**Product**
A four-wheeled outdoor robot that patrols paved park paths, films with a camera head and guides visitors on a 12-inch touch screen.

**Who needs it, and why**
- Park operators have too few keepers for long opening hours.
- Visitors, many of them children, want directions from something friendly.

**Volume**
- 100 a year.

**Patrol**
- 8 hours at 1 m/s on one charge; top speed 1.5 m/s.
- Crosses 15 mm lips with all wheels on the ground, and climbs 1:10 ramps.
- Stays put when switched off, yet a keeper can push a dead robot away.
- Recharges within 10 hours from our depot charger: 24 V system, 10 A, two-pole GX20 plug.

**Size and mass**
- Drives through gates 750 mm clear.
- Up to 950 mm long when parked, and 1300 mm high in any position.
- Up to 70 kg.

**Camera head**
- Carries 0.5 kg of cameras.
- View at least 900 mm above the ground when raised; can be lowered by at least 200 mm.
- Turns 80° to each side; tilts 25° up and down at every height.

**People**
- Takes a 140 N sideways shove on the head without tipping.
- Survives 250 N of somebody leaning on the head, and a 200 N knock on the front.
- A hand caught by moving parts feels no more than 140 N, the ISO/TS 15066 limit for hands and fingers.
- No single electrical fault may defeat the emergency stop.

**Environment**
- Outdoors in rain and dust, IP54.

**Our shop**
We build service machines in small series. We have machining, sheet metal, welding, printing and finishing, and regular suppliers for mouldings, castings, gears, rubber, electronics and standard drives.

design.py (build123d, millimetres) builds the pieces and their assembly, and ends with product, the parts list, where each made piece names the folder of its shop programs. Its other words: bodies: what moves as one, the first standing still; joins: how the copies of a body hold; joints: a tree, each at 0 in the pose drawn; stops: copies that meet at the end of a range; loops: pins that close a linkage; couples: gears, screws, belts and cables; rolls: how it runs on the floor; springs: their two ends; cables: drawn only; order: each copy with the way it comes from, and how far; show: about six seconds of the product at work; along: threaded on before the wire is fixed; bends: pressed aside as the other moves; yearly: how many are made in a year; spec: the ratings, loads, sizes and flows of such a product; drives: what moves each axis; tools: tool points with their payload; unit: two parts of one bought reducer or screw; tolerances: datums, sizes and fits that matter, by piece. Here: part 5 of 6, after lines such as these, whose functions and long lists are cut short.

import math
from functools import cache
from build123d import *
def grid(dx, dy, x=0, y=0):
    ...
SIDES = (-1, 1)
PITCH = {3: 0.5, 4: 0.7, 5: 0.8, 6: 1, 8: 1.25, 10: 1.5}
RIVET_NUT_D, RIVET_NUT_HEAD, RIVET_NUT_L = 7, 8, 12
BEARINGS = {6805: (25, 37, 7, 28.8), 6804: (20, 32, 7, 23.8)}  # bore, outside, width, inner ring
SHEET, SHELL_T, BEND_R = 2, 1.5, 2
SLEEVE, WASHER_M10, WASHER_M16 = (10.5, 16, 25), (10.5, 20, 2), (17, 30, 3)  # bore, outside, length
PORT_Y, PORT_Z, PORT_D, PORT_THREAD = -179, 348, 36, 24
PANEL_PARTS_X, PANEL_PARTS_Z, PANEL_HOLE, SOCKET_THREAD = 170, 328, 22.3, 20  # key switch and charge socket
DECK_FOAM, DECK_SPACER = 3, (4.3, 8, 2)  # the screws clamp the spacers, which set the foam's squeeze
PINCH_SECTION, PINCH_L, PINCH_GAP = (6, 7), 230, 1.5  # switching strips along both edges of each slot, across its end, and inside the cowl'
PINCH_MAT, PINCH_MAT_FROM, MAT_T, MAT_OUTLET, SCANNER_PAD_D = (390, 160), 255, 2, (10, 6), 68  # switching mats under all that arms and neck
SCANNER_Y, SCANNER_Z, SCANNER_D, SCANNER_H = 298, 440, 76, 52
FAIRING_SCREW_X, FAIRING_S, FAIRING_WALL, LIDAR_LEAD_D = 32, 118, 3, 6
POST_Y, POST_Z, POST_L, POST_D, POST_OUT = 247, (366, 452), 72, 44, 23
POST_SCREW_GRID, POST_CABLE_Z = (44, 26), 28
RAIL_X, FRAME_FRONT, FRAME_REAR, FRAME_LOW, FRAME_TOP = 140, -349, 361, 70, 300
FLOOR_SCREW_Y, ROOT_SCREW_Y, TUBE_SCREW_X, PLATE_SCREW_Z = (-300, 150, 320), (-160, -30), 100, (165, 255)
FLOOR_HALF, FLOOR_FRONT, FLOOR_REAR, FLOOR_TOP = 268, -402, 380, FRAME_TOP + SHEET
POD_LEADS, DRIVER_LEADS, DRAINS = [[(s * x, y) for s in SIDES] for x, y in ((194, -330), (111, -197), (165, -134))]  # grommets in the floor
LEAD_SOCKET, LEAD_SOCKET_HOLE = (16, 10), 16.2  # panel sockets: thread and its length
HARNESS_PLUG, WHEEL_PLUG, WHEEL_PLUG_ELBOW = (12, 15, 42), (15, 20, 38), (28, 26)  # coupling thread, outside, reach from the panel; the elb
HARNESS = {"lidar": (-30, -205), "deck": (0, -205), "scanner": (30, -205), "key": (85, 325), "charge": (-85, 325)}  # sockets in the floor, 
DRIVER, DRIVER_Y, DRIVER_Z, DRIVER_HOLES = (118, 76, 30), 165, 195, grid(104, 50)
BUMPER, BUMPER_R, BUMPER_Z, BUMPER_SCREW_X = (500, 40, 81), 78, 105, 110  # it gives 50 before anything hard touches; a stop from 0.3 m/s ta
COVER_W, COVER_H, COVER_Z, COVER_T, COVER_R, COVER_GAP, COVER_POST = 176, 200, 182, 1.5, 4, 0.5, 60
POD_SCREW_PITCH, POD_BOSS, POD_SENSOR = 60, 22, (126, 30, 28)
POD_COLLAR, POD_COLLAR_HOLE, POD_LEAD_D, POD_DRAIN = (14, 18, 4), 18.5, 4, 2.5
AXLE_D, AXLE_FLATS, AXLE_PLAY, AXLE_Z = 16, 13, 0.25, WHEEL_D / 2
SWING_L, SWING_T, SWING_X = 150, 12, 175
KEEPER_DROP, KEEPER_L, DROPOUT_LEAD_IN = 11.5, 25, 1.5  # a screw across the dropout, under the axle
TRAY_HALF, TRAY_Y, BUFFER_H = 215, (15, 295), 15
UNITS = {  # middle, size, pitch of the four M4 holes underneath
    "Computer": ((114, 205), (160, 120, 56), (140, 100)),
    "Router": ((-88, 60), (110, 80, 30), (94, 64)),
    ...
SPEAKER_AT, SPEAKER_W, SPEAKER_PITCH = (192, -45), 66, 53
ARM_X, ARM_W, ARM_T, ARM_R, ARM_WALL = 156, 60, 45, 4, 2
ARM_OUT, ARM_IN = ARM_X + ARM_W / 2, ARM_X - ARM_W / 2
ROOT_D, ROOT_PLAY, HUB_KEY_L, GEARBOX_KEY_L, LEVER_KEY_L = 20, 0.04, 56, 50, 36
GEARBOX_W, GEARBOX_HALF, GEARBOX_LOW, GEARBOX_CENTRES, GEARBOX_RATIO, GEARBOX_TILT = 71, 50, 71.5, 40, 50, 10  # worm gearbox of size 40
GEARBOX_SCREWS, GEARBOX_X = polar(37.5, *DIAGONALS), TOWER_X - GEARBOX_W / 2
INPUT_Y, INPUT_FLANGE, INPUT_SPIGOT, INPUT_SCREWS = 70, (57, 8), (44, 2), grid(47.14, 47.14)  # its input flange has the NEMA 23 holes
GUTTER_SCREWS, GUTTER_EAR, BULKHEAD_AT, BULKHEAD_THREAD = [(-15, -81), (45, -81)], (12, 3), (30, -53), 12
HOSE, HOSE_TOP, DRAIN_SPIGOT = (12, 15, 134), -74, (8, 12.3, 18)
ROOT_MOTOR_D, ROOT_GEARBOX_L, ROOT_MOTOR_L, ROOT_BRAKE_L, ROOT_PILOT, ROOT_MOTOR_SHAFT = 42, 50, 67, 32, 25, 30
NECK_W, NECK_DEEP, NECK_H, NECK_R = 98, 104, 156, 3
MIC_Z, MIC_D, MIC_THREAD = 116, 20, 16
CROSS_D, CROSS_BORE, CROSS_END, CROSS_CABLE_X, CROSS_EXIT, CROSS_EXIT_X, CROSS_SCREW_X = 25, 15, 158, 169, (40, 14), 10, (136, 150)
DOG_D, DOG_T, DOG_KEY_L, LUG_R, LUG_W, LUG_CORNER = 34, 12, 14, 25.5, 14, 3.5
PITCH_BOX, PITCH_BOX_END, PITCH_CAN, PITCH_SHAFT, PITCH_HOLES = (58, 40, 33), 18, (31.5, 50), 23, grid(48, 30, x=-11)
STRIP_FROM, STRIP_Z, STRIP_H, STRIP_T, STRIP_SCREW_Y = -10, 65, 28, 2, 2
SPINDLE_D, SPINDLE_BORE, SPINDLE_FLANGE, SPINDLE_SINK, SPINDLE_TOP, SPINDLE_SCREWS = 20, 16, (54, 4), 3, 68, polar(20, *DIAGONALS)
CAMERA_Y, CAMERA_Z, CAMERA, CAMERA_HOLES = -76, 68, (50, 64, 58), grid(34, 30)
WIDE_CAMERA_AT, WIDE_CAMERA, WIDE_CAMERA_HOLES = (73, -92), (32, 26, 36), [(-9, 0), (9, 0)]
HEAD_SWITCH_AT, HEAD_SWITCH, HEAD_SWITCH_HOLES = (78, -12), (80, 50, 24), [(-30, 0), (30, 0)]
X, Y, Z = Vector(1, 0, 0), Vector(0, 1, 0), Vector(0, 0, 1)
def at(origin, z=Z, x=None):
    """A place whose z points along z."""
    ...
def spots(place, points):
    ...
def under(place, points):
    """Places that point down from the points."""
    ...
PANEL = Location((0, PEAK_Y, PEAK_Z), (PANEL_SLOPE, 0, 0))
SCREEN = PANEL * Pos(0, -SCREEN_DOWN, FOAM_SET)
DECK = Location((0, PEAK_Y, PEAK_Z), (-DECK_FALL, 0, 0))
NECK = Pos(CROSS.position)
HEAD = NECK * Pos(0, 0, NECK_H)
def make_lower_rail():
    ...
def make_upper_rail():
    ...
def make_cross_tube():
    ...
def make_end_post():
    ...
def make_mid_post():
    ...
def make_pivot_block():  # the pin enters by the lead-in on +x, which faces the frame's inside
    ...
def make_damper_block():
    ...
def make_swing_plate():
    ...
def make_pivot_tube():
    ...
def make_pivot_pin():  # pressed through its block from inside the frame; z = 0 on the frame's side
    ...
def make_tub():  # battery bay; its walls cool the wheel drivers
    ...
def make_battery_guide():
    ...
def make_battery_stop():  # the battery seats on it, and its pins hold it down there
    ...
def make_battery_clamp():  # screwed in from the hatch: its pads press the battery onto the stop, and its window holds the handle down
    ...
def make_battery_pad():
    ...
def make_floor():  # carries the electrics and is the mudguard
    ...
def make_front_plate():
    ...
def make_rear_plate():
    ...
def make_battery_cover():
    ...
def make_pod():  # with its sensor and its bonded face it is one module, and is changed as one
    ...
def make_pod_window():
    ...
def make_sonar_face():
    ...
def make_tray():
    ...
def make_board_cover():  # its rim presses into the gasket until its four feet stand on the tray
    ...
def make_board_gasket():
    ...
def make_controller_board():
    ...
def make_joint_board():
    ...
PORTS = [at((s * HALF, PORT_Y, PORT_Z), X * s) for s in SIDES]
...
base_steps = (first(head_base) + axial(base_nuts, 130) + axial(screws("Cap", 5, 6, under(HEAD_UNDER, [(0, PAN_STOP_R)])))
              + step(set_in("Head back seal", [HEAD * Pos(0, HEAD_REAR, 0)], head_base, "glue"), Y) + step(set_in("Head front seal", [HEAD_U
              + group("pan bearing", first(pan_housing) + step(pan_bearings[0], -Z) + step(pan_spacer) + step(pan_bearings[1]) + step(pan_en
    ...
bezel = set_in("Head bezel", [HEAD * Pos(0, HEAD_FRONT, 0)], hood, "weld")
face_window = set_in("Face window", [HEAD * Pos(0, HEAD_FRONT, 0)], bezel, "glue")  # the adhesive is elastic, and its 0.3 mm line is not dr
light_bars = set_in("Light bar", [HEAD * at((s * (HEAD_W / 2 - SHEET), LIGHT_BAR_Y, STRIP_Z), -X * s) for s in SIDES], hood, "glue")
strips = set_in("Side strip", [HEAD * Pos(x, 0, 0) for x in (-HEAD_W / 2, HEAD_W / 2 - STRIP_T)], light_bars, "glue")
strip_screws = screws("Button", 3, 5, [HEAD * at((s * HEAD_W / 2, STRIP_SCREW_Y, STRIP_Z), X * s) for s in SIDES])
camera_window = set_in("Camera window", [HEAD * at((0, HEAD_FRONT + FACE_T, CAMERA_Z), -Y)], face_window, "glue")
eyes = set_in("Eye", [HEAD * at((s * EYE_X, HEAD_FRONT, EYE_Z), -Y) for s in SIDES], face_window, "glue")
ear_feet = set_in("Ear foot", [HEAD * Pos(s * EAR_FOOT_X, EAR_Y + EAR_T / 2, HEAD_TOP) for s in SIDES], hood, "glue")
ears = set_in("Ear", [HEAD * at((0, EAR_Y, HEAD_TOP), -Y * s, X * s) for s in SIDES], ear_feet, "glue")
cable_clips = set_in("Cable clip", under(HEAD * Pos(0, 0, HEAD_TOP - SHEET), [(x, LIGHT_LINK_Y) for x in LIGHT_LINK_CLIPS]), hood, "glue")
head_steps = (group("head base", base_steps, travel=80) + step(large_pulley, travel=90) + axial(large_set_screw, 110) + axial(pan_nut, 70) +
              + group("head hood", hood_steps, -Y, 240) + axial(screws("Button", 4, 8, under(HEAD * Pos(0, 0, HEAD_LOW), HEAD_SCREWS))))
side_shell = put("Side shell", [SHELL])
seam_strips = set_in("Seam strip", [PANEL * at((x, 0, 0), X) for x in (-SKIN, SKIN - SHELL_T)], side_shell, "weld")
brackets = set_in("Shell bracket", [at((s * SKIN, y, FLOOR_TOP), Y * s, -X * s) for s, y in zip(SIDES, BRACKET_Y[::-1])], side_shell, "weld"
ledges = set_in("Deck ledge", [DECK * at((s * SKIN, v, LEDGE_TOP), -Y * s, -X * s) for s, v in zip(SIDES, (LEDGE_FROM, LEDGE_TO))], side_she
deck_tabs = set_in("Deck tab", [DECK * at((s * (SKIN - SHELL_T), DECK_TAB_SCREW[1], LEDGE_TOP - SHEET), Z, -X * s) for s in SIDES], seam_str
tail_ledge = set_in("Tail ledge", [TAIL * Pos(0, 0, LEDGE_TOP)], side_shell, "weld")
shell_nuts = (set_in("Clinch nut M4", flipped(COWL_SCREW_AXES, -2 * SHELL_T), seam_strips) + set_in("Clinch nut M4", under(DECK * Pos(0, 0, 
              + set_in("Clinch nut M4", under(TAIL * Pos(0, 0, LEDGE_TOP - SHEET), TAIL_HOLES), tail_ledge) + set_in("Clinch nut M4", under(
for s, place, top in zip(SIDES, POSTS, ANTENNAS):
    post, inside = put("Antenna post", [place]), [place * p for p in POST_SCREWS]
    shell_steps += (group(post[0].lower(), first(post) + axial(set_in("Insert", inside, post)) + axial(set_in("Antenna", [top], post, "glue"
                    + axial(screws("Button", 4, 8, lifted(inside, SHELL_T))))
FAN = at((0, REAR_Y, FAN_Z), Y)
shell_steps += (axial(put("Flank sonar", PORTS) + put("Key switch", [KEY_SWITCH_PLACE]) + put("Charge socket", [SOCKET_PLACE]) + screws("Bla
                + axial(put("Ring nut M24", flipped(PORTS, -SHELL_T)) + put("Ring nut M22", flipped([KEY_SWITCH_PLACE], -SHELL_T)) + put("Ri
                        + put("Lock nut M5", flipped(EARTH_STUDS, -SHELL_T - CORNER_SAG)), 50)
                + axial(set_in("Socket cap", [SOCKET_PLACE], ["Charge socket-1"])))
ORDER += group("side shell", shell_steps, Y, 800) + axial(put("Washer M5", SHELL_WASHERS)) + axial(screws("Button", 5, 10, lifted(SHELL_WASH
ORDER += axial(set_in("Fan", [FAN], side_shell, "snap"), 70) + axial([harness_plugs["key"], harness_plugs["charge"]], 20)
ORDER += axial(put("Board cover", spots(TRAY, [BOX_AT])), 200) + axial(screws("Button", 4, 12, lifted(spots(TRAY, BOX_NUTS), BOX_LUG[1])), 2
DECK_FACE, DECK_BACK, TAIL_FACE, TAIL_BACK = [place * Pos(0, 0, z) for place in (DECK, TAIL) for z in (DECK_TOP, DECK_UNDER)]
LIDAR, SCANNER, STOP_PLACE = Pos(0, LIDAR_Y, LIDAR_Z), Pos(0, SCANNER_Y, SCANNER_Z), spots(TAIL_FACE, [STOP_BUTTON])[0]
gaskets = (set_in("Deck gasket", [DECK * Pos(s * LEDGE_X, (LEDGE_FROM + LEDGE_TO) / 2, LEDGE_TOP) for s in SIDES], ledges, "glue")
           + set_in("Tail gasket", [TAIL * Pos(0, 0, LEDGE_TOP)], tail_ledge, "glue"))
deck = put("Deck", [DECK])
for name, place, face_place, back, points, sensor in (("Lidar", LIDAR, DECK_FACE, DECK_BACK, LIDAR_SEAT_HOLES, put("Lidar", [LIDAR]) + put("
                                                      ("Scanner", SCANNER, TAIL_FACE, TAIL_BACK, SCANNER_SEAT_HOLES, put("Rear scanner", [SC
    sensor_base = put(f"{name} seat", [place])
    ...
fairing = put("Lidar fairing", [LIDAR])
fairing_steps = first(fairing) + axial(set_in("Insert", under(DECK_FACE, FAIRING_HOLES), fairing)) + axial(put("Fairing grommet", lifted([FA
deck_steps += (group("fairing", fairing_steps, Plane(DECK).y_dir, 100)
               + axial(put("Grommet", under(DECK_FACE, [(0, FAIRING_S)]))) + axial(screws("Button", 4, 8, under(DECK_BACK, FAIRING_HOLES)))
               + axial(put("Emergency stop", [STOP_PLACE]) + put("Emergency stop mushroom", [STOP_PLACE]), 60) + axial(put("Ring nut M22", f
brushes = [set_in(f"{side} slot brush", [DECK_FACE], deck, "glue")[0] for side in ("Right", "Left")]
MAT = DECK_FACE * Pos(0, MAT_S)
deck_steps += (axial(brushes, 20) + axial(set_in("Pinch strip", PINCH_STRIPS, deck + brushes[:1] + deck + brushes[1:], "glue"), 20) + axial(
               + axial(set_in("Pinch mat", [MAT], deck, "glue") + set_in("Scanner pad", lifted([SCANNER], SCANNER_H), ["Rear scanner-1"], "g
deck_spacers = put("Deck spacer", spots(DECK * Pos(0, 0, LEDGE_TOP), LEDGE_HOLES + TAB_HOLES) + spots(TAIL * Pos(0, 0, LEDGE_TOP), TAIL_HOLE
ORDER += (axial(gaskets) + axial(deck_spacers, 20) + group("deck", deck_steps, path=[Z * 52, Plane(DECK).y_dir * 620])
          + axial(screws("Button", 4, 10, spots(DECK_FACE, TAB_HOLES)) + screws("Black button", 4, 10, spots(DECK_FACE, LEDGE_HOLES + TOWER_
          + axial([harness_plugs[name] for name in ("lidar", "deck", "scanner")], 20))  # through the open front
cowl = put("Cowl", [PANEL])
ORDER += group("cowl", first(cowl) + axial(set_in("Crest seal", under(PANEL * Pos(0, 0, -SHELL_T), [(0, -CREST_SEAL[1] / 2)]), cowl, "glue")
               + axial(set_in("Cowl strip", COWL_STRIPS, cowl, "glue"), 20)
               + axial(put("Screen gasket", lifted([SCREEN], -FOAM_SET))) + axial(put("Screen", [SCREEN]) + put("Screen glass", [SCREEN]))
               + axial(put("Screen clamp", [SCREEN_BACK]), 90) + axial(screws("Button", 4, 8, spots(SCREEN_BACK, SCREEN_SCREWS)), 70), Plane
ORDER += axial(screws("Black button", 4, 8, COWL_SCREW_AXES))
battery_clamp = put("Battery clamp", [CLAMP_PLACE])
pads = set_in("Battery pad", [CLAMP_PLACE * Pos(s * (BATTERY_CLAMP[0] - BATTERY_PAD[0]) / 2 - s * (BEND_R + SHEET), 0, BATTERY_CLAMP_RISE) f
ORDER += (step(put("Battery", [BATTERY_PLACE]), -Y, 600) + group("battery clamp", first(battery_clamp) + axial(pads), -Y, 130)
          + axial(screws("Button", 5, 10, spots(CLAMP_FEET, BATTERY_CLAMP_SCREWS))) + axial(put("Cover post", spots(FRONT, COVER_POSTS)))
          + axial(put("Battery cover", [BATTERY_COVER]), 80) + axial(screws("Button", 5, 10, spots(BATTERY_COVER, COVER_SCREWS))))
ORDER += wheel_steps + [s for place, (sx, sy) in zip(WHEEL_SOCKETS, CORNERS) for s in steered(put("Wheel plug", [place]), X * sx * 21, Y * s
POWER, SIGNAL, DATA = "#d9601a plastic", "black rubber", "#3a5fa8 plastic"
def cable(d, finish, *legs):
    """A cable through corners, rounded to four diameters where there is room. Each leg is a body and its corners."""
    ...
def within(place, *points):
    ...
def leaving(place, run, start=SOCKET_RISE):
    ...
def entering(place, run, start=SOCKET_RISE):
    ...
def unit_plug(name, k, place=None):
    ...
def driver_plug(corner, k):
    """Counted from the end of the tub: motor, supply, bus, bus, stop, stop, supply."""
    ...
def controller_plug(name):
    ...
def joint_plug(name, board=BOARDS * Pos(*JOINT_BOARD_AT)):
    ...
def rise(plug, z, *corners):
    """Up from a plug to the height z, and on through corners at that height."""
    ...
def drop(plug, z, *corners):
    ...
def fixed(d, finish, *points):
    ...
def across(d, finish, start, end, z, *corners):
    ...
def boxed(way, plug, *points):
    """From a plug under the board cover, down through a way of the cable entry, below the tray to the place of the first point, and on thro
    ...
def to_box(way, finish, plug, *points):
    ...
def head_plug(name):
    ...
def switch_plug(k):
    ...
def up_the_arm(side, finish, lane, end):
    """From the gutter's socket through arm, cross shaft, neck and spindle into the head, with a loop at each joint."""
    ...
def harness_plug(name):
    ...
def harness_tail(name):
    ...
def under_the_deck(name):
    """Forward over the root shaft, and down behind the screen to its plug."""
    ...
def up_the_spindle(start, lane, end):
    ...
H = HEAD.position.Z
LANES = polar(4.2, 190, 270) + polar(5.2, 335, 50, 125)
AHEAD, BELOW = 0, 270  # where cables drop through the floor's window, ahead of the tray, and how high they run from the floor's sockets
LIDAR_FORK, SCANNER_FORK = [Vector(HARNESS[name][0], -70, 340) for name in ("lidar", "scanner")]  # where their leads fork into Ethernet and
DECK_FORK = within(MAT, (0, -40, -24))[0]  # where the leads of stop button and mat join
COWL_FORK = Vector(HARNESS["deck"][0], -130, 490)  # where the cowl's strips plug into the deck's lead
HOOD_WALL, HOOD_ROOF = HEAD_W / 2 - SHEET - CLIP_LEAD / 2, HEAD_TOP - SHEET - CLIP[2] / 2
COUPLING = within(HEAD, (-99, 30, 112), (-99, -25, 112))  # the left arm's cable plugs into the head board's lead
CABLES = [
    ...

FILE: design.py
    fixed(5, SIGNAL, *leaving(KEY_SWITCH_PLACE, -36, -SWITCH_DEPTH), (120, 306, PANEL_PARTS_Z), (50, 306, PANEL_PARTS_Z), (50, 306, 368), *drop(harness_plug("key"), 368)),
    fixed(3, SIGNAL, *rise(harness_tail("key"), BELOW, (70, 290), (37, AHEAD - 8)), *drop(unit_plug("Converter", 4), 374, (37, AHEAD - 8))),
    *[fixed(3, "#3f8f3a plastic", *leaving(stud, -25, -10), (s * 200, 320, 320), (s * RAIL_X, FLOOR_SCREW_Y[2], 320), (s * RAIL_X, FLOOR_SCREW_Y[2], FLOOR_TOP + 3))
      for s, stud in zip(SIDES, EARTH_STUDS)],  # bond the shell to the frame
    to_box(0, POWER, joint_plug("in"), *rise(unit_plug("Fuse block", 4), 378, (48, -150), (16, AHEAD))),
    to_box(2, POWER, controller_plug("supply"), *rise(unit_plug("Fuse block", 3), 366, (48, -150), (8, AHEAD))),
    *[to_box(way, SIGNAL, controller_plug(name), *rise(harness_tail(socket), BELOW - 8, corner))
      for way, name, socket, corner in ((3, "key", "key", (60, 270)), (21, "key free", "key", (52, 276)), (22, "stop button", "deck", (-3, -120)), (23, "strips", "deck", (3, -120)))],
    to_box(4, POWER, joint_plug("motor"), *leaving(ARM_MOTOR * ROOT_MOTOR_SOCKET, 18), (106, 90, 467), (106, 90, 330)),
    to_box(14, SIGNAL, joint_plug("windings"), *leaving(ARM_MOTOR * ROOT_BRAKE_SOCKET, 16), (106, 116, 460), (106, 116, 330)),
    to_box(15, SIGNAL, joint_plug("encoder 1"), *rise(leaving(ROOT_ENCODER * ENCODER_SOCKET, 0)[0], 400, (-70, AHEAD))),
    to_box(8, SIGNAL, controller_plug("safety edge"), *leaving(spots(REAR, [(0, BUMPER_Z)])[0], -40, 0), (30, 280, 200)),
    to_box(9, DATA, controller_plug("wheel bus"), driver_plug(3, 2)),
    to_box(7, SIGNAL, controller_plug("wheel stop"), driver_plug(3, 4)),
    to_box(10, DATA, controller_plug("computer bus"), *rise(unit_plug("Computer", 5), 394, (113, 124))),
    across(3, DATA, unit_plug("Inertial unit", 0), unit_plug("Computer", 6), 398),
    to_box(12, SIGNAL, controller_plug("fan"), *leaving(FAN * FAN_SOCKET, 20), (0, 301, 140), (-30, 270, 140)),  # its loop lets the fan come out with its plug
    to_box(13, SIGNAL, controller_plug("contactor 1"), *rise(unit_plug("Contactor", 2), 372, (-76, -150), (-76, AHEAD))),
    to_box(20, SIGNAL, controller_plug("contactor 2"), *rise(unit_plug("Contactor", 2, SECOND_CONTACTOR), 372, (-185, -172), (-82, -172), (-82, AHEAD))),
    across(3, DATA, controller_plug("joint bus"), joint_plug("in"), 350),  # CAN, and the core that precharges and reads the drive rail, ahead of the head's fuse
    across(1.5, SIGNAL, joint_plug("limit") - X * 4, joint_plug("limit") + X * 2, 346),  # the link that chooses the arm motor's limits
    fixed(5, DATA, *leaving(SCREEN * SCREEN_SOCKETS[0], 22), (-15, -200, 404), *drop(unit_plug("Computer", 2), 413, (-15, -100), (20, 90), (36, 134))),
    fixed(4, POWER, *leaving(SCREEN * SCREEN_SOCKETS[1], 22), (15, -200, 404), *drop(unit_plug("Converter", 2), 392, (13, -100))),
    fixed(LIDAR_LEAD_D, SIGNAL, *leaving(LIDAR * LIDAR_OUTLET, 7, 0), *within(FAIRING_PORT, (0, 0, -15), (10, -14, -28)), *within(DECK, (0, FAIRING_S, 22), (0, FAIRING_S, -24)), *under_the_deck("lidar")),
    fixed(6, SIGNAL, *within(SCANNER, (0, -SCANNER_CABLE, 0), (0, -SCANNER_CABLE, -55)), *within(DECK, (HARNESS["scanner"][0], MAT_S, -18)), *under_the_deck("scanner")),
    fixed(3, SIGNAL, *leaving(STOP_PLACE, -16, -SWITCH_DEPTH), (90, 282, 349), (60, 282, 385), *within(MAT, (10, 10, -32)), DECK_FORK),
    fixed(3, SIGNAL, *leaving(MAT, -18, -MAT_OUTLET[1]), DECK_FORK),
    fixed(5, SIGNAL, DECK_FORK, *within(DECK, (14, FAIRING_S, -22)), *under_the_deck("deck")[:1], COWL_FORK),
    fixed(5, SIGNAL, COWL_FORK, *under_the_deck("deck")[1:]),
    *[fixed(6, SIGNAL, *rise(harness_tail(name), BELOW, (fork.X, fork.Y)), fork) for name, fork in (("lidar", LIDAR_FORK), ("scanner", SCANNER_FORK))],
    across(4, POWER, LIDAR_FORK, unit_plug("Converter", 1), 384),
    across(4, POWER, SCANNER_FORK, unit_plug("Converter", 3), 384),
    *[fixed(4, DATA, *rise(fork, 360 - 5 * k, (96, -10 - 6 * k)), *drop(unit_plug("Computer", 7 + k), 404, (134 + 13 * k, 20))) for k, fork in enumerate((LIDAR_FORK, SCANNER_FORK))],
    fixed(5, POWER, *boxed(1, joint_plug("out"), (113, 103, 385)), (135, 110, 412), (150, 150, 412), *entering(BULKHEADS[1], -40, -BULKHEAD_L[2])),
    fixed(5, DATA, *leaving(BULKHEADS[0], -20, -BULKHEAD_L[2]), (-112, 130, 445), (-112, 84, 440), *drop(unit_plug("Computer", 3), 420, (20, 84), (38, 140))),

    *[fixed(3, SIGNAL, *within(post, (POST_OUT, 0, POST_Z[1] - POST_Z[0] - ANTENNA_STEM_L), (POST_OUT, 0, POST_CABLE_Z), (-40, 0, POST_CABLE_Z)),
            *drop(unit_plug("Router", k), 382, (s * 215, 60), (-110 + 30 * s, 60))) for k, (s, post) in enumerate(zip(SIDES, POSTS))],
    *[fixed(3, SIGNAL, *rise(Vector(s * SPEAKER_AT[0], SPEAKER_AT[1], FLOOR_TOP + SPEAKER_H), 396, *corners), *drop(unit_plug("Computer", 10 + k), 396))
      for k, (s, corners) in enumerate(zip(SIDES, ([(-192, 6), (172, 6)], [])))],
    fixed(1.5, SIGNAL, *within(SCANNER, (0, -SCANNER_PAD_D / 2, SCANNER_H + MAT_T / 2), (0, -SCANNER_D / 2 - 2, SCANNER_H + MAT_T / 2), (0, -SCANNER_D / 2 - 2, -5)),
          *within(DECK_FACE, (0, PINCH_MAT_FROM + PINCH_MAT[1], MAT_T / 2))),  # down the scanner's blind side
]
for k, s in enumerate(SIDES):
    (x, y), depth, sonar = POD_LEADS[k], POD_PLACES[k], POD_PLACES[k + 2]
    inner, outer = [s * (ARM_X + edge * END_STRIP_L / 2) for edge in SIDES]
    CABLES += [
        fixed(POD_LEAD_D, DATA, *leaving(depth, -41, POD_BOSS - SOCKET_RISE), (x - s * 4, y - 2, 230), (x - s * 4, y - 2, 356), (s * 150, -245, 356), (s * 90, -215, 356), (s * 90, -30, 366),
              *drop(unit_plug("Computer", (4, 9)[k]), 392 + 6 * k, (100 + 60 * k, 0))),
        to_box(5 + k, SIGNAL, controller_plug(f"sonar {k + 1}"), *leaving(sonar, -43, POD_BOSS - SOCKET_RISE), (x - s, y + 4, 340), (s * 150, -235, 340), (s * 56, -210, 340), (s * 56, AHEAD, 340)),
        to_box(16 + k, POWER, controller_plug(f"lamp {k + 1}"), *leaving(LAMP_PLACES[k], -10, -LAMP_STEM), (x + s * 4, y, 332), (s * 150, -228, 332), (s * 62, -205, 332), (s * 62, AHEAD, 332)),
        to_box(18 + k, SIGNAL, controller_plug(f"sonar {k + 3}"), *leaving(PORTS[k] * PORT_SOCKET, 25), (s * 50, PORT_Y, PORT_Z), (s * 50, AHEAD, PORT_Z)),
        *[fixed(1.5, SIGNAL, *within(DECK_FACE, (edge, PINCH_END - 8, z), (edge + out, PINCH_END - 8, z), (edge + out, PINCH_END + 3, 3), (edge, PINCH_END + 3, 3)))
          for edge, out, z in ((inner, -s * 6, 3), (outer, s * 6, BRUSH_T + 3))],  # round the slot's corners, from strip to strip
        fixed(1.5, SIGNAL, *within(DECK_FACE, *[(u, v, MAT_T / 2) for u, v in ((inner, PINCH_END - 15), (inner - s * 12, PINCH_END - 15), (inner - s * 12, PINCH_MAT_FROM))])),
        fixed(1.5, SIGNAL, *within(PANEL, *[(s * u, -PINCH_SECTION[0] / 2, -SHELL_T - 5.7) for u in (ARM_IN, 12)]), (s * 12, -143, 500), COWL_FORK),  # from the cowl's strip
    ]
CABLES += [
    up_the_arm(1, POWER, LANES[0], [*within(HEAD, (-28, 18, 112), (-99, 58, 112)), COUPLING[0]]),
    cable(10, SIGNAL, ("head", *COUPLING)),
    cable(5, POWER, ("head", COUPLING[1], *drop(head_plug("in"), H + 112))),
    up_the_arm(-1, DATA, LANES[1], [*within(HEAD, (20, -6, 115)), *drop(switch_plug(0), H + 112)]),
    cable(4, DATA, ("head", *leaving(ZOOM_CAMERA * camera_socket(CAMERA, NETWORK_X), 18), *drop(switch_plug(1), H + 120))),
    up_the_spindle([*leaving(NECK * PITCH_MOTOR * PITCH_MOTOR_SOCKET, 16), *within(NECK, (32, -2, 128))], LANES[2],
                   [*within(HEAD, (4, 24, 100), (-30, 15, 95)), *drop(head_plug("motor"), H + 80)]),
    up_the_spindle([*leaving(PITCH_ENCODER * ENCODER_SOCKET, 80), *within(NECK, (28, 12, 130))], LANES[3], [*within(HEAD, (-5, 25, 90), (-50, 20, 85)), *drop(head_plug("encoder 1"), H + 70)]),
    up_the_spindle([*leaving(NECK * at((0, -NECK_DEEP / 2, MIC_Z), Y), 18, MIC_L)], LANES[4], [*within(HEAD, (-20, -10, 115)), *entering(ZOOM_CAMERA * camera_socket(CAMERA, AUDIO_X), 14)]),
    cable(1.5, DATA, ("head", *rise(head_plug("out") + Y * 4, H + 42), *drop(head_plug("out") - Y * 6, H + 42))),  # 120 ohm at the end of the bus
    cable(1.5, SIGNAL, ("head", *rise(head_plug("limit") + Y * 4, H + 42), *drop(head_plug("limit") - Y * 2, H + 42))),  # the link that chooses the pitch motor's limit
    cable(3, SIGNAL, ("head", *leaving(PAN_MOTOR * PAN_MOTOR_SOCKET, 25), *drop(head_plug("windings"), H + 62))),
    cable(3, SIGNAL, ("head", *leaving(PAN_ENCODER * ENCODER_SOCKET, 12), *within(HEAD, (-60, -38, 50)), *drop(head_plug("encoder 2"), H + 50))),
    # the feed's loop lets the hood come right off before its plug is pulled from the board
    cable(3, SIGNAL, ("head", *leaving(place_of(light_bars[0]) * Pos(50, 0, 0), 62, LIGHT_BAR[2]), *within(HEAD, (-50, 70, 65), (-100, 70, 70), (-100, 44, 70), (-52, 44, 76)),
                      *drop(head_plug("lights"), H + 76))),
    cable(CLIP_LEAD, SIGNAL, ("head", *within(HEAD, *[(s * HOOD_WALL, y, z) for s in SIDES
                                                      for y, z in ((LIGHT_BAR_Y - LIGHT_BAR[0] / 2, STRIP_Z), (LIGHT_LINK_Y, STRIP_Z), (LIGHT_LINK_Y, HOOD_ROOF))[::-s]]))),
    *[cable(3, DATA, ("head", *leaving(place * camera_socket(WIDE_CAMERA), 64), *drop(switch_plug(2 + k), H + 114))) for k, place in enumerate(spots(HEAD_INSIDE, WIDE_CAMERAS))],
]

if __name__ == "__main__":
    assembly = Compound(children=[
        *[place * make_lower_rail() for place in PLACE["Lower rail"]],  # Lower rail
        *[place * make_upper_rail() for place in PLACE["Upper rail"]],  # Upper rail
        *[place * make_cross_tube() for place in PLACE["Cross tube"]],  # Cross tube
        *[place * make_end_post() for place in PLACE["End post"]],  # End post
        *[place * make_pivot_block() for place in PLACE["Pivot block"]],  # Pivot block
        *[place * make_mid_post() for place in PLACE["Mid post"]],  # Mid post
        *[place * make_damper_block() for place in PLACE["Damper block"]],  # Damper block
        *[place * make_rivet_nut() for place in PLACE["Rivet nut"]],  # Rivet nut
        *[place * make_pivot_pin() for place in PLACE["Pivot pin"]],  # Pivot pin
        *[place * make_damper_body() for place in PLACE["Damper body"]],  # Damper body
        *[place * make_damper_rod() for place in PLACE["Damper rod"]],  # Damper rod
        *[place * make_damper_spring() for place in PLACE["Damper spring"]],  # Damper spring
        *[place * make_bump_rubber() for place in PLACE["Damper bump rubber"]],  # Damper bump rubber
        *[place * make_swing_plate() for place in PLACE["Swing plate"]],  # Swing plate
        *[place * make_pivot_tube() for place in PLACE["Pivot tube"]],  # Pivot tube
        *[place * make_bush() for place in PLACE["Flanged bush"]],  # Flanged bush
        *[place * make_washer(*SLEEVE) for place in PLACE["Steel sleeve"]],  # Steel sleeve
        *[place * make_washer(*WASHER_M10) for place in PLACE["Washer M10"]],  # Washer M10
        *[place * make_cap_screw(10, 40) for place in PLACE["Cap screw M10x40"]],  # Cap screw M10x40
        *[place * make_wheel_stator() for place in PLACE["Wheel motor stator"]],  # Wheel motor stator
        *[place * make_wheel_hub() for place in PLACE["Wheel motor hub"]],  # Wheel motor hub
        *[place * make_wheel_trim() for place in PLACE["Wheel motor cover screws"]],  # Wheel motor cover screws
        *[place * make_tyre() for place in PLACE["Wheel motor tyre"]],  # Wheel motor tyre
        *[place * make_washer(*WASHER_M16) for place in PLACE["Washer M16"]],  # Washer M16
        *[place * make_hexagon_nut(AXLE_D, *AXLE_NUT) for place in PLACE["Axle nut"]],  # Axle nut
        *[place * make_cap_screw(5, KEEPER_L) for place in PLACE["Cap screw M5x25"]],  # Cap screw M5x25
        *[place * make_washer(*END_WASHER) for place in PLACE["End washer"]],  # End washer
        *[place * make_cap_screw(8, 16) for place in PLACE["Cap screw M8x16"]],  # Cap screw M8x16
        *[place * make_wheel_driver() for place in PLACE["Wheel driver"]],  # Wheel driver
        *[place * make_tub() for place in PLACE["Tub"]],  # Tub
        *[place * make_button_screw(4, 8) for place in PLACE["Button screw M4x8"]],  # Button screw M4x8
        *[place * make_button_screw(5, 16) for place in PLACE["Button screw M5x16"]],  # Button screw M5x16
        *[place * make_battery_guide() for place in PLACE["Battery guide"]],  # Battery guide
        *[place * make_battery_stop() for place in PLACE["Battery stop"]],  # Battery stop
        *[place * make_clinch_nut(4) for place in PLACE["Clinch nut M4"]],  # Clinch nut M4
        *[place * make_lead_socket(WHEEL_PLUG) for place in PLACE["Wheel socket"]],  # Wheel socket
        *[place * make_wheel_plug() for place in PLACE["Wheel plug"]],  # Wheel plug
        *[place * make_ring_nut(LEAD_SOCKET[0]) for place in PLACE["Ring nut M16"]],  # Ring nut M16
        *[place * make_rear_plate() for place in PLACE["Rear plate"]],  # Rear plate
        *[place * make_bumper() for place in PLACE["Safety edge"]],  # Safety edge
        *[place * make_button_screw(5, 10) for place in PLACE["Button screw M5x10"]],  # Button screw M5x10
        *[place * make_front_plate() for place in PLACE["Front plate"]],  # Front plate
        *[place * make_pod() for place in PLACE["Pod"]],  # Pod
        *[place * make_pod_plug() for place in PLACE["Pod plug"]],  # Pod plug
        *[place * make_depth_camera() for place in PLACE["Depth camera"]],  # Depth camera
        *[place * make_twin_sonar() for place in PLACE["Twin sonar"]],  # Twin sonar
        *[place * make_pod_window() for place in PLACE["Pod window"]],  # Pod window
        *[place * make_sonar_face() for place in PLACE["Sonar face"]],  # Sonar face
        *[place * make_lamp() for place in PLACE["Head lamp"]],  # Head lamp
        *[place * make_lamp_lens() for place in PLACE["Head lamp lens"]],  # Head lamp lens
        *[place * make_clinch_nut(5) for place in PLACE["Clinch nut M5"]],  # Clinch nut M5
        *[place * make_button_screw(4, 30) for place in PLACE["Button screw M4x30"]],  # Button screw M4x30
        *[place * make_ring_nut(20) for place in PLACE["Ring nut M20"]],  # Ring nut M20
        *[place * make_floor() for place in PLACE["Floor"]],  # Floor
        *[place * make_lead_socket(HARNESS_PLUG) for place in PLACE["Sensor lead socket"]],  # Sensor lead socket

        *[place * make_lead_plug(HARNESS_PLUG) for place in PLACE["Sensor lead plug"]],  # Sensor lead plug
        *[place * make_lead_socket(HARNESS_PLUG) for place in PLACE["Switch lead socket"]],  # Switch lead socket
        *[place * make_lead_plug(HARNESS_PLUG) for place in PLACE["Switch lead plug"]],  # Switch lead plug
        *[place * make_lead_socket(HARNESS_PLUG) for place in PLACE["Power lead socket"]],  # Power lead socket
        *[place * make_lead_plug(HARNESS_PLUG) for place in PLACE["Power lead plug"]],  # Power lead plug
        *[place * make_unit("Contactor") for place in PLACE["Contactor"]],  # Contactor
        *[place * make_unit("Fuse block") for place in PLACE["Fuse block"]],  # Fuse block
        *[place * make_speaker() for place in PLACE["Loudspeaker"]],  # Loudspeaker
        *[place * make_fan() for place in PLACE["Fan"]],  # Fan
        *[place * make_grommet() for place in PLACE["Grommet"]],  # Grommet
        *[place * make_arm_grommet() for place in PLACE["Arm grommet"]],  # Arm grommet
        *[place * make_fairing_grommet() for place in PLACE["Fairing grommet"]],  # Fairing grommet
        *[place * make_buffer_plates() for place in PLACE["Rubber buffer plates"]],  # Rubber buffer plates
        *[place * make_buffer_rubber() for place in PLACE["Rubber buffer"]],  # Rubber buffer
        *[place * make_tray() for place in PLACE["Electronics tray"]],  # Electronics tray
        *[place * make_board_standoff() for place in PLACE["Board standoff"]],  # Board standoff
        *[place * make_cable_entry() for place in PLACE["Cable entry"]],  # Cable entry
        *[place * make_board_gasket() for place in PLACE["Board gasket"]],  # Board gasket
        *[place * make_unit("Computer") for place in PLACE["Computer"]],  # Computer
        *[place * make_unit("Router") for place in PLACE["Router"]],  # Router
        *[place * make_unit("Inertial unit") for place in PLACE["Inertial unit"]],  # Inertial unit
        *[place * make_unit("Converter") for place in PLACE["Converter"]],  # Converter
        *[place * make_controller_board() for place in PLACE["Controller board"]],  # Controller board
        *[place * make_joint_board() for place in PLACE["Joint board"]],  # Joint board
        *[place * make_button_screw(3, 8) for place in PLACE["Button screw M3x8"]],  # Button screw M3x8
        *[place * make_button_screw(4, 6) for place in PLACE["Button screw M4x6"]],  # Button screw M4x6
        *[place * make_board_cover() for place in PLACE["Board cover"]],  # Board cover
        *[place * make_button_screw(4, 12) for place in PLACE["Button screw M4x12"]],  # Button screw M4x12
        *[place * make_encoder_tower() for place in PLACE["Encoder tower"]],  # Encoder tower
        *[place * make_drive_tower() for place in PLACE["Drive tower"]],  # Drive tower
        *[place * make_root_shaft() for place in PLACE["Root shaft"]],  # Root shaft
        *[place * make_root_base() for place in PLACE["Root base"]],  # Root base
        *[place * make_gearbox_case() for place in PLACE["Gearbox case"]],  # Gearbox case
        *[place * make_gearbox_input() for place in PLACE["Gearbox input"]],  # Gearbox input
        *[place * make_gearbox_output() for place in PLACE["Gearbox output"]],  # Gearbox output
        *[place * make_gearbox_limiter() for place in PLACE["Gearbox limiter"]],  # Gearbox limiter
        *[place * make_stop_lever() for place in PLACE["Stop lever"]],  # Stop lever
        *[place * make_key(HUB_KEY_L) for place in PLACE["Key 6x6x56"]],  # Key 6x6x56
        *[place * make_key(50) for place in PLACE["Key 6x6x50"]],  # Key 6x6x50
        *[place * make_key(LEVER_KEY_L) for place in PLACE["Key 6x6x36"]],  # Key 6x6x36
        *[place * make_set_screw(5, 6) for place in PLACE["Set screw M5x6"]],  # Set screw M5x6
        *[place * make_encoder() for place in PLACE["Encoder 20"]],  # Encoder 20
        *[place * make_encoder_ring(20) for place in PLACE["Encoder 20 ring"]],  # Encoder 20 ring
        *[place * make_arm_motor() for place in PLACE["Arm motor"]],  # Arm motor
        *[place * make_arm_brake() for place in PLACE["Arm motor brake"]],  # Arm motor brake
        *[place * make_motor_shaft(ROOT_MOTOR_SHAFT) for place in PLACE["Arm motor shaft"]],  # Arm motor shaft
        *[place * make_spring_pin() for place in PLACE["Spring pin"]],  # Spring pin
        *[place * make_motor_adapter() for place in PLACE["Motor adapter"]],  # Motor adapter
        *[place * make_cap_screw(4, 12) for place in PLACE["Cap screw M4x12"]],  # Cap screw M4x12
        *[place * make_insert() for place in PLACE["Insert"]],  # Insert
        *[place * make_dowel(16) for place in PLACE["Dowel 5x16"]],  # Dowel 5x16
        *[place * make_sunk_screw(6, 20) for place in PLACE["Countersunk screw M6x20"]],  # Countersunk screw M6x20
        *[place * make_cap_screw(5, 20) for place in PLACE["Cap screw M5x20"]],  # Cap screw M5x20
        *[place * make_stop_sleeve() for place in PLACE["Stop sleeve"]],  # Stop sleeve
        *[place * make_button_screw(5, 20) for place in PLACE["Button screw M5x20"]],  # Button screw M5x20
        *[place * make_root_spacer() for place in PLACE["Root spacer"]],  # Root spacer
        *[place * make_right_gutter() for place in PLACE["Right gutter"]],  # Right gutter
        *[place * make_left_gutter() for place in PLACE["Left gutter"]],  # Left gutter
        *[place * make_washer(*HOSE) for place in PLACE["Drain hose"]],  # Drain hose
        *[place * make_bulkhead() for place in PLACE["Bulkhead socket"]],  # Bulkhead socket
        *[place * make_ring_nut(12) for place in PLACE["Ring nut M12"]],  # Ring nut M12
        *[place * make_cross_shaft() for place in PLACE["Cross shaft"]],  # Cross shaft
        *[place * make_neck_housing() for place in PLACE["Neck housing"]],  # Neck housing
        *[place * make_neck_boss() for place in PLACE["Neck boss"]],  # Neck boss
        *[place * make_inner_ring(6805) for place in PLACE["Bearing 6805 inner ring"]],  # Bearing 6805 inner ring
        *[place * make_outer_ring(6805) for place in PLACE["Bearing 6805 outer ring"]],  # Bearing 6805 outer ring
        *[place * make_button_screw(3, 12) for place in PLACE["Button screw M3x12"]],  # Button screw M3x12
        *[place * make_tolerance_ring() for place in PLACE["Tolerance ring"]],  # Tolerance ring
        *[place * make_pitch_gear() for place in PLACE["Pitch gear"]],  # Pitch gear
        *[place * make_key(14) for place in PLACE["Key 6x6x14"]],  # Key 6x6x14
        *[place * make_stop_dog() for place in PLACE["Stop dog"]],  # Stop dog
        *[place * make_encoder() for place in PLACE["Encoder 25"]],  # Encoder 25
        *[place * make_encoder_ring(25) for place in PLACE["Encoder 25 ring"]],  # Encoder 25 ring
        *[place * make_pitch_motor() for place in PLACE["Pitch motor"]],  # Pitch motor
        *[place * make_motor_shaft(PITCH_SHAFT, PITCH_MOTOR_PIN) for place in PLACE["Pitch motor shaft"]],  # Pitch motor shaft
        *[place * make_pitch_pinion() for place in PLACE["Pitch pinion"]],  # Pitch pinion
        *[place * make_circlip() for place in PLACE["Circlip"]],  # Circlip
        *[place * make_pan_spindle() for place in PLACE["Pan spindle"]],  # Pan spindle
        *[place * make_pitch_motor_plate() for place in PLACE["Pitch motor plate"]],  # Pitch motor plate
        *[place * make_sunk_screw(4, 10) for place in PLACE["Countersunk screw M4x10"]],  # Countersunk screw M4x10
        *[place * make_neck_cover() for place in PLACE["Neck cover"]],  # Neck cover
        *[place * make_neck_lid() for place in PLACE["Neck lid"]],  # Neck lid
        *[place * make_sunk_screw(3, 12) for place in PLACE["Countersunk screw M3x12"]],  # Countersunk screw M3x12
        *[place * make_shaft_seal() for place in PLACE["Shaft seal"]],  # Shaft seal
        *[place * make_microphone() for place in PLACE["Microphone"]],  # Microphone
        *[place * make_arm_tube() for place in PLACE["Arm tube"]],  # Arm tube
        *[place * make_arm_hub() for place in PLACE["Arm hub"]],  # Arm hub
        *[place * make_right_arm_eye() for place in PLACE["Right arm eye"]],  # Right arm eye
        *[place * make_left_arm_eye() for place in PLACE["Left arm eye"]],  # Left arm eye
        *[place * make_cap_screw(5, 10) for place in PLACE["Cap screw M5x10"]],  # Cap screw M5x10
        *[place * make_head_base() for place in PLACE["Head base"]],  # Head base
        *[place * make_pan_housing() for place in PLACE["Pan housing"]],  # Pan housing
        *[place * make_head_hood() for place in PLACE["Head hood"]],  # Head hood
        *[place * make_inner_ring(6804) for place in PLACE["Bearing 6804 inner ring"]],  # Bearing 6804 inner ring
        *[place * make_outer_ring(6804) for place in PLACE["Bearing 6804 outer ring"]],  # Bearing 6804 outer ring
        *[place * make_pan_spacer() for place in PLACE["Pan spacer"]],  # Pan spacer
        *[place * make_pan_motor_bracket() for place in PLACE["Pan motor bracket"]],  # Pan motor bracket
        *[place * make_camera_bracket() for place in PLACE["Camera bracket"]],  # Camera bracket
        *[place * make_pan_motor() for place in PLACE["Pan motor"]],  # Pan motor
        *[place * make_motor_shaft(PAN_SHAFT) for place in PLACE["Pan motor shaft"]],  # Pan motor shaft
        *[place * make_pulley(60) for place in PLACE["Pulley 60 teeth"]],  # Pulley 60 teeth
        *[place * make_pulley(20) for place in PLACE["Pulley 20 teeth"]],  # Pulley 20 teeth
        *[place * make_set_screw(4, 6) for place in PLACE["Set screw M4x6"]],  # Set screw M4x6
        *[place * make_set_screw(3, 4) for place in PLACE["Set screw M3x4"]],  # Set screw M3x4
        *[place * make_belt() for place in PLACE["Pan belt"]],  # Pan belt
        *[place * make_cap_screw(5, 6) for place in PLACE["Cap screw M5x6"]],  # Cap screw M5x6
        *[place * make_head_back_seal() for place in PLACE["Head back seal"]],  # Head back seal
        *[place * make_head_front_seal() for place in PLACE["Head front seal"]],  # Head front seal
        *[place * make_zoom_camera() for place in PLACE["Zoom camera"]],  # Zoom camera
        *[place * make_wide_camera() for place in PLACE["Wide camera"]],  # Wide camera
        *[place * make_head_switch() for place in PLACE["Network switch"]],  # Network switch
        *[place * make_button_screw(4, 10) for place in PLACE["Button screw M4x10"]],  # Button screw M4x10
        *[place * make_head_bezel() for place in PLACE["Head bezel"]],  # Head bezel
        *[place * make_face_window() for place in PLACE["Face window"]],  # Face window
        *[place * make_light_bar() for place in PLACE["Light bar"]],  # Light bar
        *[place * make_side_strip() for place in PLACE["Side strip"]],  # Side strip
        *[place * make_button_screw(3, 5) for place in PLACE["Button screw M3x5"]],  # Button screw M3x5
        *[place * make_camera_window() for place in PLACE["Camera window"]],  # Camera window
        *[place * make_eye() for place in PLACE["Eye"]],  # Eye
        *[place * make_ear() for place in PLACE["Ear"]],  # Ear
        *[place * make_ear_foot() for place in PLACE["Ear foot"]],  # Ear foot
        *[place * make_cable_clip() for place in PLACE["Cable clip"]],  # Cable clip
        *[place * make_side_shell() for place in PLACE["Side shell"]],  # Side shell
        *[place * make_seam_strip() for place in PLACE["Seam strip"]],  # Seam strip
        *[place * make_deck_tab() for place in PLACE["Deck tab"]],  # Deck tab
        *[place * make_shell_bracket() for place in PLACE["Shell bracket"]],  # Shell bracket
        *[place * make_deck_ledge() for place in PLACE["Deck ledge"]],  # Deck ledge
        *[place * make_tail_ledge() for place in PLACE["Tail ledge"]],  # Tail ledge
        *[place * make_antenna_post() for place in PLACE["Antenna post"]],  # Antenna post
        *[place * make_antenna() for place in PLACE["Antenna"]],  # Antenna
        *[place * make_flank_sonar() for place in PLACE["Flank sonar"]],  # Flank sonar
        *[place * make_key_switch() for place in PLACE["Key switch"]],  # Key switch
        *[place * make_charge_socket() for place in PLACE["Charge socket"]],  # Charge socket
        *[place * make_ring_nut(24) for place in PLACE["Ring nut M24"]],  # Ring nut M24
        *[place * make_ring_nut(22) for place in PLACE["Ring nut M22"]],  # Ring nut M22
        *[place * make_hexagon_nut(5, 8, 6.2) for place in PLACE["Lock nut M5"]],  # Lock nut M5
        *[place * make_socket_cap() for place in PLACE["Socket cap"]],  # Socket cap
        *[place * make_washer(5.3, 10, 1) for place in PLACE["Washer M5"]],  # Washer M5
        *[place * make_deck_gasket() for place in PLACE["Deck gasket"]],  # Deck gasket
        *[place * make_tail_gasket() for place in PLACE["Tail gasket"]],  # Tail gasket
        *[place * make_deck() for place in PLACE["Deck"]],  # Deck
        *[place * make_lidar() for place in PLACE["Lidar"]],  # Lidar
        *[place * make_lidar_window() for place in PLACE["Lidar window"]],  # Lidar window
        *[place * make_scanner() for place in PLACE["Rear scanner"]],  # Rear scanner
        *[place * make_lidar_seat() for place in PLACE["Lidar seat"]],  # Lidar seat
        *[place * make_dowel(10) for place in PLACE["Dowel 5x10"]],  # Dowel 5x10
        *[place * make_washer(6.4, 18, 1.6) for place in PLACE["Washer M6"]],  # Washer M6
        *[place * make_cap_screw(6, 16) for place in PLACE["Cap screw M6x16"]],  # Cap screw M6x16
        *[place * make_scanner_seat() for place in PLACE["Scanner seat"]],  # Scanner seat
        *[place * make_lidar_fairing() for place in PLACE["Lidar fairing"]],  # Lidar fairing
        *[place * make_stop_button() for place in PLACE["Emergency stop"]],  # Emergency stop
        *[place * make_stop_mushroom() for place in PLACE["Emergency stop mushroom"]],  # Emergency stop mushroom
        *[place * make_slot_brush(-1) for place in PLACE["Right slot brush"]],  # Right slot brush
        *[place * make_slot_brush(1) for place in PLACE["Left slot brush"]],  # Left slot brush

        *[place * make_pinch_strip(PINCH_L) for place in PLACE["Pinch strip"]],  # Pinch strip
        *[place * make_pinch_strip(END_STRIP_L) for place in PLACE["End strip"]],  # End strip
        *[place * make_pinch_strip(ARM_W) for place in PLACE["Cowl strip"]],  # Cowl strip
        *[place * make_pinch_mat() for place in PLACE["Pinch mat"]],  # Pinch mat
        *[place * make_scanner_pad() for place in PLACE["Scanner pad"]],  # Scanner pad
        *[place * make_washer(*DECK_SPACER) for place in PLACE["Deck spacer"]],  # Deck spacer
        *[place * make_cowl() for place in PLACE["Cowl"]],  # Cowl
        *[place * make_crest_seal() for place in PLACE["Crest seal"]],  # Crest seal
        *[place * make_screen_gasket() for place in PLACE["Screen gasket"]],  # Screen gasket
        *[place * make_screen() for place in PLACE["Screen"]],  # Screen
        *[place * make_screen_glass() for place in PLACE["Screen glass"]],  # Screen glass
        *[place * make_screen_clamp() for place in PLACE["Screen clamp"]],  # Screen clamp
        *[place * make_button_screw(4, 8) for place in PLACE["Black button screw M4x8"]],  # Black button screw M4x8
        *[place * make_button_screw(4, 10) for place in PLACE["Black button screw M4x10"]],  # Black button screw M4x10
        *[place * make_button_screw(5, 16) for place in PLACE["Black button screw M5x16"]],  # Black button screw M5x16
        *[place * make_cap_screw(5, 10) for place in PLACE["Black cap screw M5x10"]],  # Black cap screw M5x10
        *[place * make_battery() for place in PLACE["Battery"]],  # Battery
        *[place * make_battery_clamp() for place in PLACE["Battery clamp"]],  # Battery clamp
        *[place * make_battery_pad() for place in PLACE["Battery pad"]],  # Battery pad
        *[place * make_cover_post() for place in PLACE["Cover post"]],  # Cover post
        *[place * make_battery_cover() for place in PLACE["Battery cover"]],  # Battery cover
    ])

TURQUOISE, BLACK, SMOKED = "#2fc4d6 paint", "black paint", "#0b1016 plastic"
SHEET_ALLOY, TUBE_ALLOY, BILLET, STEEL = "aluminium 5052-H32", "aluminium 6063-T6", "aluminium 6061-T6", "mild steel S235"
MADE = [
    (STEEL, BLACK, ["Lower rail", "Upper rail", "Cross tube", "End post", "Mid post", "Pivot block", "Damper block"]),
    (BILLET, BLACK, ["Swing plate", "Pivot tube"]),
    (SHEET_ALLOY, TURQUOISE, ["Cowl", "Side shell", "Seam strip", "Deck tab", "Tail ledge", "Head base", "Head hood"]),
    (SHEET_ALLOY, BLACK, ["Tub", "Floor", "Front plate", "Rear plate", "Deck", "Battery cover"]),
    (SHEET_ALLOY, "aluminium", ["Electronics tray", "Screen clamp", "Battery clamp", "Pan motor bracket", "Camera bracket"]),
    (TUBE_ALLOY, TURQUOISE, ["Shell bracket", "Deck ledge", "Arm tube"]),
    (TUBE_ALLOY, "aluminium", ["Battery guide", "Battery stop"]),
    (BILLET, TURQUOISE, ["Arm hub", "Left arm eye", "Right arm eye", "Neck housing", "Neck cover", "Neck lid", "Neck boss", "Head bezel"]),
    (BILLET, "aluminium", ["Root base", "Drive tower", "Encoder tower", "Root spacer", "Stop lever", "Motor adapter", "Pitch motor plate", "Pan housing", "Pan spacer"]),
    ("steel C45", "bright steel", ["Pitch gear", "Stop dog"]),
    ("alloy steel 42CrMo4", "bright steel", ["Pitch pinion"]),
    ("stainless steel 420", "stainless steel", ["Pivot pin", "Root shaft", "Cross shaft"]),
    ("stainless steel 303", "stainless steel", ["Pan spindle"]),
    ("ASA", TURQUOISE, ["Pod", "Lidar fairing", "Antenna post", "Ear foot"]),
    ("ASA", BLACK, ["Lidar seat", "Scanner seat", "Board cover"]),
    ("ASA", "black plastic", ["Right gutter", "Left gutter"]),
    ("acrylic", SMOKED, ["Pod window", "Sonar face", "Face window", "Side strip"]),
    ("acrylic", "clear", ["Camera window"]),
    ("foam", "white foam", ["Eye"]),
    ("foam", "#8fe3ec foam", ["Ear"]),
    ("foam", "black foam", ["Deck gasket", "Tail gasket", "Screen gasket", "Board gasket", "Head back seal", "Head front seal", "Crest seal", "Battery pad"]),
    ("FR4", "green", ["Controller board", "Joint board"]),
]
# All screws are ordered with a nylon locking patch, and ring nuts get threadlocker, which their names leave out
SCREW_STANDARDS = {"Cap": "ISO4762", "Black cap": "ISO4762", "Button": "ISO7380", "Black button": "ISO7380", "Countersunk": "ISO10642", "Set": "ISO4026"}


def thread(d, start, end, male=False, pitch=None):
    return {"male": male, "d": d, "pitch": pitch or PITCH[d], "from": xyz(start), "to": xyz(end)}


def taps(places, d, depth):
    return [thread(d, p.position, (p * Pos(0, 0, -depth)).position) for p in places]


def barrel(d, pitch, length):
    return [thread(d, Z * 0, -Z * length, True, pitch)]


def bought(name, material, finish, grams, threads=None, **more):
    return {"bought": name, "material": material, "finish": finish, "grams": grams, **({"threads": threads} if threads else {}), **more}


PIECES = {name: {"folder": name.lower().replace(" ", "_"), "material": material, "finish": finish} for material, finish, names in MADE for name in names}
PIECES.update({name: {"bought": f"{SCREW_STANDARDS[kind]} {name.split()[-1]}", "finish": "black zinc flake" if kind.startswith("Black") else "stainless steel"}
               for name in PLACE for kind in SCREW_STANDARDS if name.startswith(f"{kind} screw")})
PIECES.update({f"Bearing {number} {race} ring": {"bought": f"BEARING {number}"} for number in BEARINGS for race in ("inner", "outer")})
PIECES.update({f"Key 6x6x{length}": bought(f"parallel key DIN6885 A 6 x 6 x {length}, steel C45", "steel C45", "bright steel", round(0.27 * length, 1))
               for length in (DOG_KEY_L, LEVER_KEY_L, HUB_KEY_L, GEARBOX_KEY_L)})
PIECES.update({f"Ring nut M{m}": bought(f"slotted ring or lock nut M{m}x{pitch}, 4 slots, {m + 7} x 3.5", "brass", "nickel", grams, [thread(m, Z * 0, Z * RING_NUT_H, pitch=pitch)])
               for m, pitch, grams in ((BULKHEAD_THREAD, 1, 5), (LEAD_SOCKET[0], 1.5, 6), (20, 1, 8), (SWITCH_THREAD, 1.5, 8), (PORT_THREAD, 1.5, 8))})
for bore in (SPINDLE_D, CROSS_D):
    unit = f"hollow shaft absolute magnetic encoder, bore {bore}, 3.3 V, SPI, 14 bit"
    PIECES.update({f"Encoder {bore}": bought(unit, "aluminium", "black plastic", 18), f"Encoder {bore} ring": bought(unit, "steel", "bright steel", 30)})
WHEEL_UNIT = ("8 inch brushless hub motor with planetary gear 5:1, 24 V 200 W, 143 rpm, 13 N m, 20 N m peak, Hall sensors and encoder, spring-applied brake 12 N m, 15 W, with release lever, "
              "axle M16x1.5 with flats, solid tyre 200 x 60, IP65")
DAMPER_UNIT = "coil-over damper, 150 between eyes of 16, stroke 20, with bump rubber and compression spring 5 x 32 x 90.5, 9 active coils"
GEARBOX_UNIT = ("sealed oil-filled worm gearbox size 40, 50:1, with built-in friction torque limiter set to 100 N m, hollow output 20 with keyway, input for an 8 mm D shaft, "
                "50 N m running, twice that for seconds, three times that at rest")
ARM_MOTOR_UNIT = "planetary gear motor 42 mm, 24 V 60 W 2.5 A, 43:1, 130 rpm, 2.3 N m, D shaft, with spring-applied brake 24 V"
PITCH_MOTOR_UNIT = "self-locking worm gear motor 58 x 40, 24 V 20 W, 18 rpm, 3 N m, its gears bear 7 N m, shaft with cross hole"
PAN_MOTOR_UNIT = "NEMA 17 stepper motor 24 V 1 A with planetary gearbox 10:1, 1.0 N m"
LIDAR_UNIT, SCREEN_UNIT = "16-line lidar 12 V 9 W, 100 m, Ethernet", "outdoor touch screen 12 inch, 12 V 12 W"
LAMP_UNIT, STOP_UNIT = "LED head lamp 24 V 3 W, 62 mm, M20", "emergency stop button 22 mm with round one-piece body, 40 mm mushroom, 2 NC, IP65"
BUFFER_UNIT = "anti-vibration mount 15 x 15, M4 male-female"
for name, unit, finish, grams in (("Computer", "fanless outdoor computer 12 V 30 W with Ethernet, one port with PoE, CAN, USB, display port and audio amplifier", "black anodised aluminium", 950),
                                  ("Router", "outdoor 5G router and satellite receiver 12 V 6 W", "grey paint", 260), ("Inertial unit", "potted inertial measuring unit 5 V, USB, IP67", "red anodised aluminium", 45),
                                  ("Converter", "potted DC converter 24 V to 12 V, 10 A, with enable input", "aluminium", 300),
                                  ("Contactor", "sealed DC contactor 100 A with NC mirror contact, coil 24 V 3 W", "black plastic", 220),
                                  ("Fuse block", "sealed fuse block with return bar, IP67: main fuse 80 A, blade fuses 40, 40, 10, 7.5 and 5 A", "black plastic", 260)):
    PIECES[name] = bought(unit, "aluminium", finish, grams, taps(under(Location(), grid(*UNITS[name][2])), 4, 9))
for name, plug, unit, grams in (("Wheel", WHEEL_PLUG, "M15 motor connector, 3 poles of 20 A and 12 signal poles", (16, 24)),
                                ("Sensor lead", HARNESS_PLUG, "M12 connector, Y-coded, Ethernet and 2 x 6 A", (12, 14)), ("Switch lead", HARNESS_PLUG, "M12 connector, A-coded, 8 poles, 2 A", (12, 14)),
                                ("Power lead", HARNESS_PLUG, "M12 connector, L-coded, 16 A", (12, 14))):
    male, female = [thread(plug[0], Z * COUPLING_Z[0], Z * COUPLING_Z[1], outside, 1) for outside in (True, False)]
    PIECES[f"{name} socket"] = bought(f"{unit}, IP67: panel socket M16x1.5 with potted lead", "PA6", "nickel", grams[0], barrel(LEAD_SOCKET[0], 1.5, LEAD_SOCKET[1]) + [male])
    PIECES[f"{name} plug"] = bought(f"{unit}, IP67: keyed plug with coupling nut, moulded onto its lead", "PA6", "black plastic", grams[1], [female])
PIECES.update({
    "Clinch nut M4": {"bought": "CLINCH M4"},
    "Clinch nut M5": {"bought": "CLINCH M5"},
    "Board standoff": {"bought": "STANDOFF M3x10"},
    "Insert": {"bought": "INSERT M4x8"},
    "Dowel 5x10": {"bought": "ISO2338 5x10"},
    "Dowel 5x16": {"bought": "ISO2338 5x16"},
    "Washer M5": {"bought": "ISO7089 M5"},
    "Washer M6": bought("wide washer M6, 18 x 1.6, ISO 7093", "zinc steel", "zinc steel", 2.8),
    "Lock nut M5": {"bought": "ISO7040 M5"},
    "Rivet nut": bought("blind rivet nut M5, small countersunk head, sheet 0.5-3, steel", "zinc steel", "zinc steel", 1.7, [thread(5, Z * 0, -Z * RIVET_NUT_L)]),
    "Washer M10": {"bought": "ISO7089 M10"},
    "Washer M16": {"bought": "ISO7089 M16"},
    "Axle nut": bought("prevailing torque nut M16x1.5, DIN 985, 24 across flats", "zinc steel", "zinc steel", 34, [thread(AXLE_D, Z * 0, Z * AXLE_NUT[1], pitch=1.5)]),
    "Steel sleeve": bought("steel spacer sleeve 16 x 10.5 x 25, ground outside", "zinc steel", "zinc steel", 22),
    "Gearbox case": bought(GEARBOX_UNIT, "aluminium", "#5b7fa6 paint", 1535,
                           taps(spots(at((GEARBOX_W / 2, 0, 0), X), GEARBOX_SCREWS), 6, 12) + taps(spots(at((0, INPUT_Y, -GEARBOX_CENTRES), Y), INPUT_SCREWS), 5, INPUT_FLANGE[1])),
    "Gearbox input": bought(GEARBOX_UNIT, "steel", "bright steel", 225),
    "Gearbox output": bought(GEARBOX_UNIT, "steel", "bright steel", 595),
    "Gearbox limiter": bought(GEARBOX_UNIT, "steel", "blackened steel", 105),
    "Drain hose": bought("PVC hose 12 x 15, 134 long", "PVC, soft", "black rubber", 10, flexible=True),
    "Bulkhead socket": bought("M8 bulkhead feed-through, 4 poles, 4 A, shielded, thread M12x1, IP67", "brass", "nickel", 14, barrel(BULKHEAD_THREAD, 1, BULKHEAD_L[1])),
    "Pod plug": bought("split sealing plug for a 14 mm hole and a 4 mm lead", "TPE", "grey rubber", 1, flexible=True),
    **{name: bought(f"miniature anti-pinch switching strip 6 x 7, {length:g} long, NC, switches at 25 N, self-adhesive, IP67", "TPE", "black rubber", grams)
       for name, length, grams in (("Pinch strip", PINCH_L, 10), ("End strip", END_STRIP_L, 3), ("Cowl strip", ARM_W, 2.6))},
    **{name: bought(f"membrane switching mat {size}, 2 thick, NC, switches at 25 N, self-adhesive, IP67", "PET", "black rubber", grams)
       for name, size, grams in (("Pinch mat", "390 x 160", 100), ("Scanner pad", "68 round", 6))},
    "Cable clip": bought("self-adhesive cable clip for a 3 mm lead", "PA6", "black plastic", 0.5),
    "Network switch": bought("PoE-fed Ethernet switch, M8 uplink and three PoE ports, 15 W", "aluminium", "black anodised aluminium", 120, taps(under(Location(), HEAD_SWITCH_HOLES), 4, 9)),
    "Flanged bush": bought("flanged composite bush 14 x 16 x 12, flange 22", "mild steel strip with sintered bronze and PTFE lining", "tin-plated steel", 5.6),
    "Spring pin": bought("slotted spring pin ISO 8752 3 x 16, heavy duty, 6.32 kN", "spring steel", "oiled spring steel", 0.5, flexible=True),
    "Tolerance ring": bought("tolerance ring for a shaft groove, 25 x 12, slips at 18 N m", "spring steel", "bright steel", 2.5, flexible=True),
    "Deck spacer": bought("aluminium round spacer M4 x 2, plain, outside 8", "aluminium", "aluminium", 0.2),
    "Cable entry": bought("split cable entry for a 50 mm hole, 24 leads, IP65", "TPE", "grey rubber", 14, flexible=True),
    "Socket cap": bought("rubber cap for a GX20 socket", "rubber", "black rubber", 2, flexible=True),
    "Wheel motor stator": bought(WHEEL_UNIT, "steel", "bright steel", 1450, [thread(AXLE_D, -Z * (SWING_T - 2), -Z * AXLE_END, True, 1.5)]),
    "Wheel motor hub": bought(WHEEL_UNIT, "aluminium", "#b9b3a2 paint", 1000),
    "Wheel motor cover screws": bought(WHEEL_UNIT, "steel", "blackened steel", 20),
    "Wheel motor tyre": bought(WHEEL_UNIT, "rubber", "black rubber", 650),
    "Shaft seal": bought("rotary shaft seal 25 x 40 x 7, type A, nbr", "rubber", "black rubber", 11.8),
    "Circlip": bought("shaft circlip DIN 471 25 x 1.2, groove 23.9 x 1.3", "spring steel", "blackened spring steel", 1.8, flexible=True),
    "End washer": bought("large washer M8, 30 x 1.5", "zinc steel", "zinc steel", 7.7),
    "Cover post": bought("hexagon standoff M5 x 60, male-female, 8 across flats, aluminium", "aluminium", "black anodised aluminium", 9, barrel(5, 0.8, 8) + taps([Pos(0, 0, COVER_POST)], 5, 12)),
    "Grommet": bought("rubber grommet for a 20 mm hole, 20 x 15, 2 mm panel", "rubber", "black rubber", 2, flexible=True),
    "Arm grommet": bought("split rubber grommet for a 20 mm hole and a 5 mm cable, 2 mm panel", "rubber", "black rubber", 3, flexible=True),
    "Fairing grommet": bought("split rubber grommet for a 16 mm hole and a 6 mm cable, 3 mm panel", "rubber", "black rubber", 2, flexible=True),
    "Rubber buffer plates": bought(BUFFER_UNIT, "zinc steel", "zinc steel", 5.2, barrel(4, 0.7, 10) + taps([Pos(0, 0, BUFFER_H)], 4, 5)),
    "Rubber buffer": bought(BUFFER_UNIT, "rubber, 55 shore a", "black rubber", 2.4),
    "Stop sleeve": bought("polyurethane stop sleeve 24 x 16.2 x 24.5, 90 Shore A", "polyurethane", "#c8781e plastic", 7),
    "Damper body": bought(DAMPER_UNIT, "aluminium", "black anodised aluminium", 85),
    "Damper rod": bought(DAMPER_UNIT, "steel", "chrome", 75),
    "Damper spring": bought(DAMPER_UNIT, "spring steel", BLACK, 140),
    "Damper bump rubber": bought(DAMPER_UNIT, "polyurethane foam", "#d8c890 plastic", 3, flexible=True),
    "Wheel driver": bought("brushless servo driver 24 V 20 A with two safe-torque-off inputs; its brake output has a supply input of its own and holds at half voltage; "
                           "supply, stop and CAN looped through, potted, IP65", "aluminium", "black anodised aluminium", 260, taps(under(Location(), DRIVER_HOLES), 4, 9)),
    "Battery": bought("slide-in lithium battery pack 24 V 60 Ah of 84 NMC cells 21700, 80 A, with protection board, fuse, thermistor and fused charge port, "
                      "in an aluminium case with guide rib and two locating pins, IP65", "aluminium", "#24344a paint", 8300),
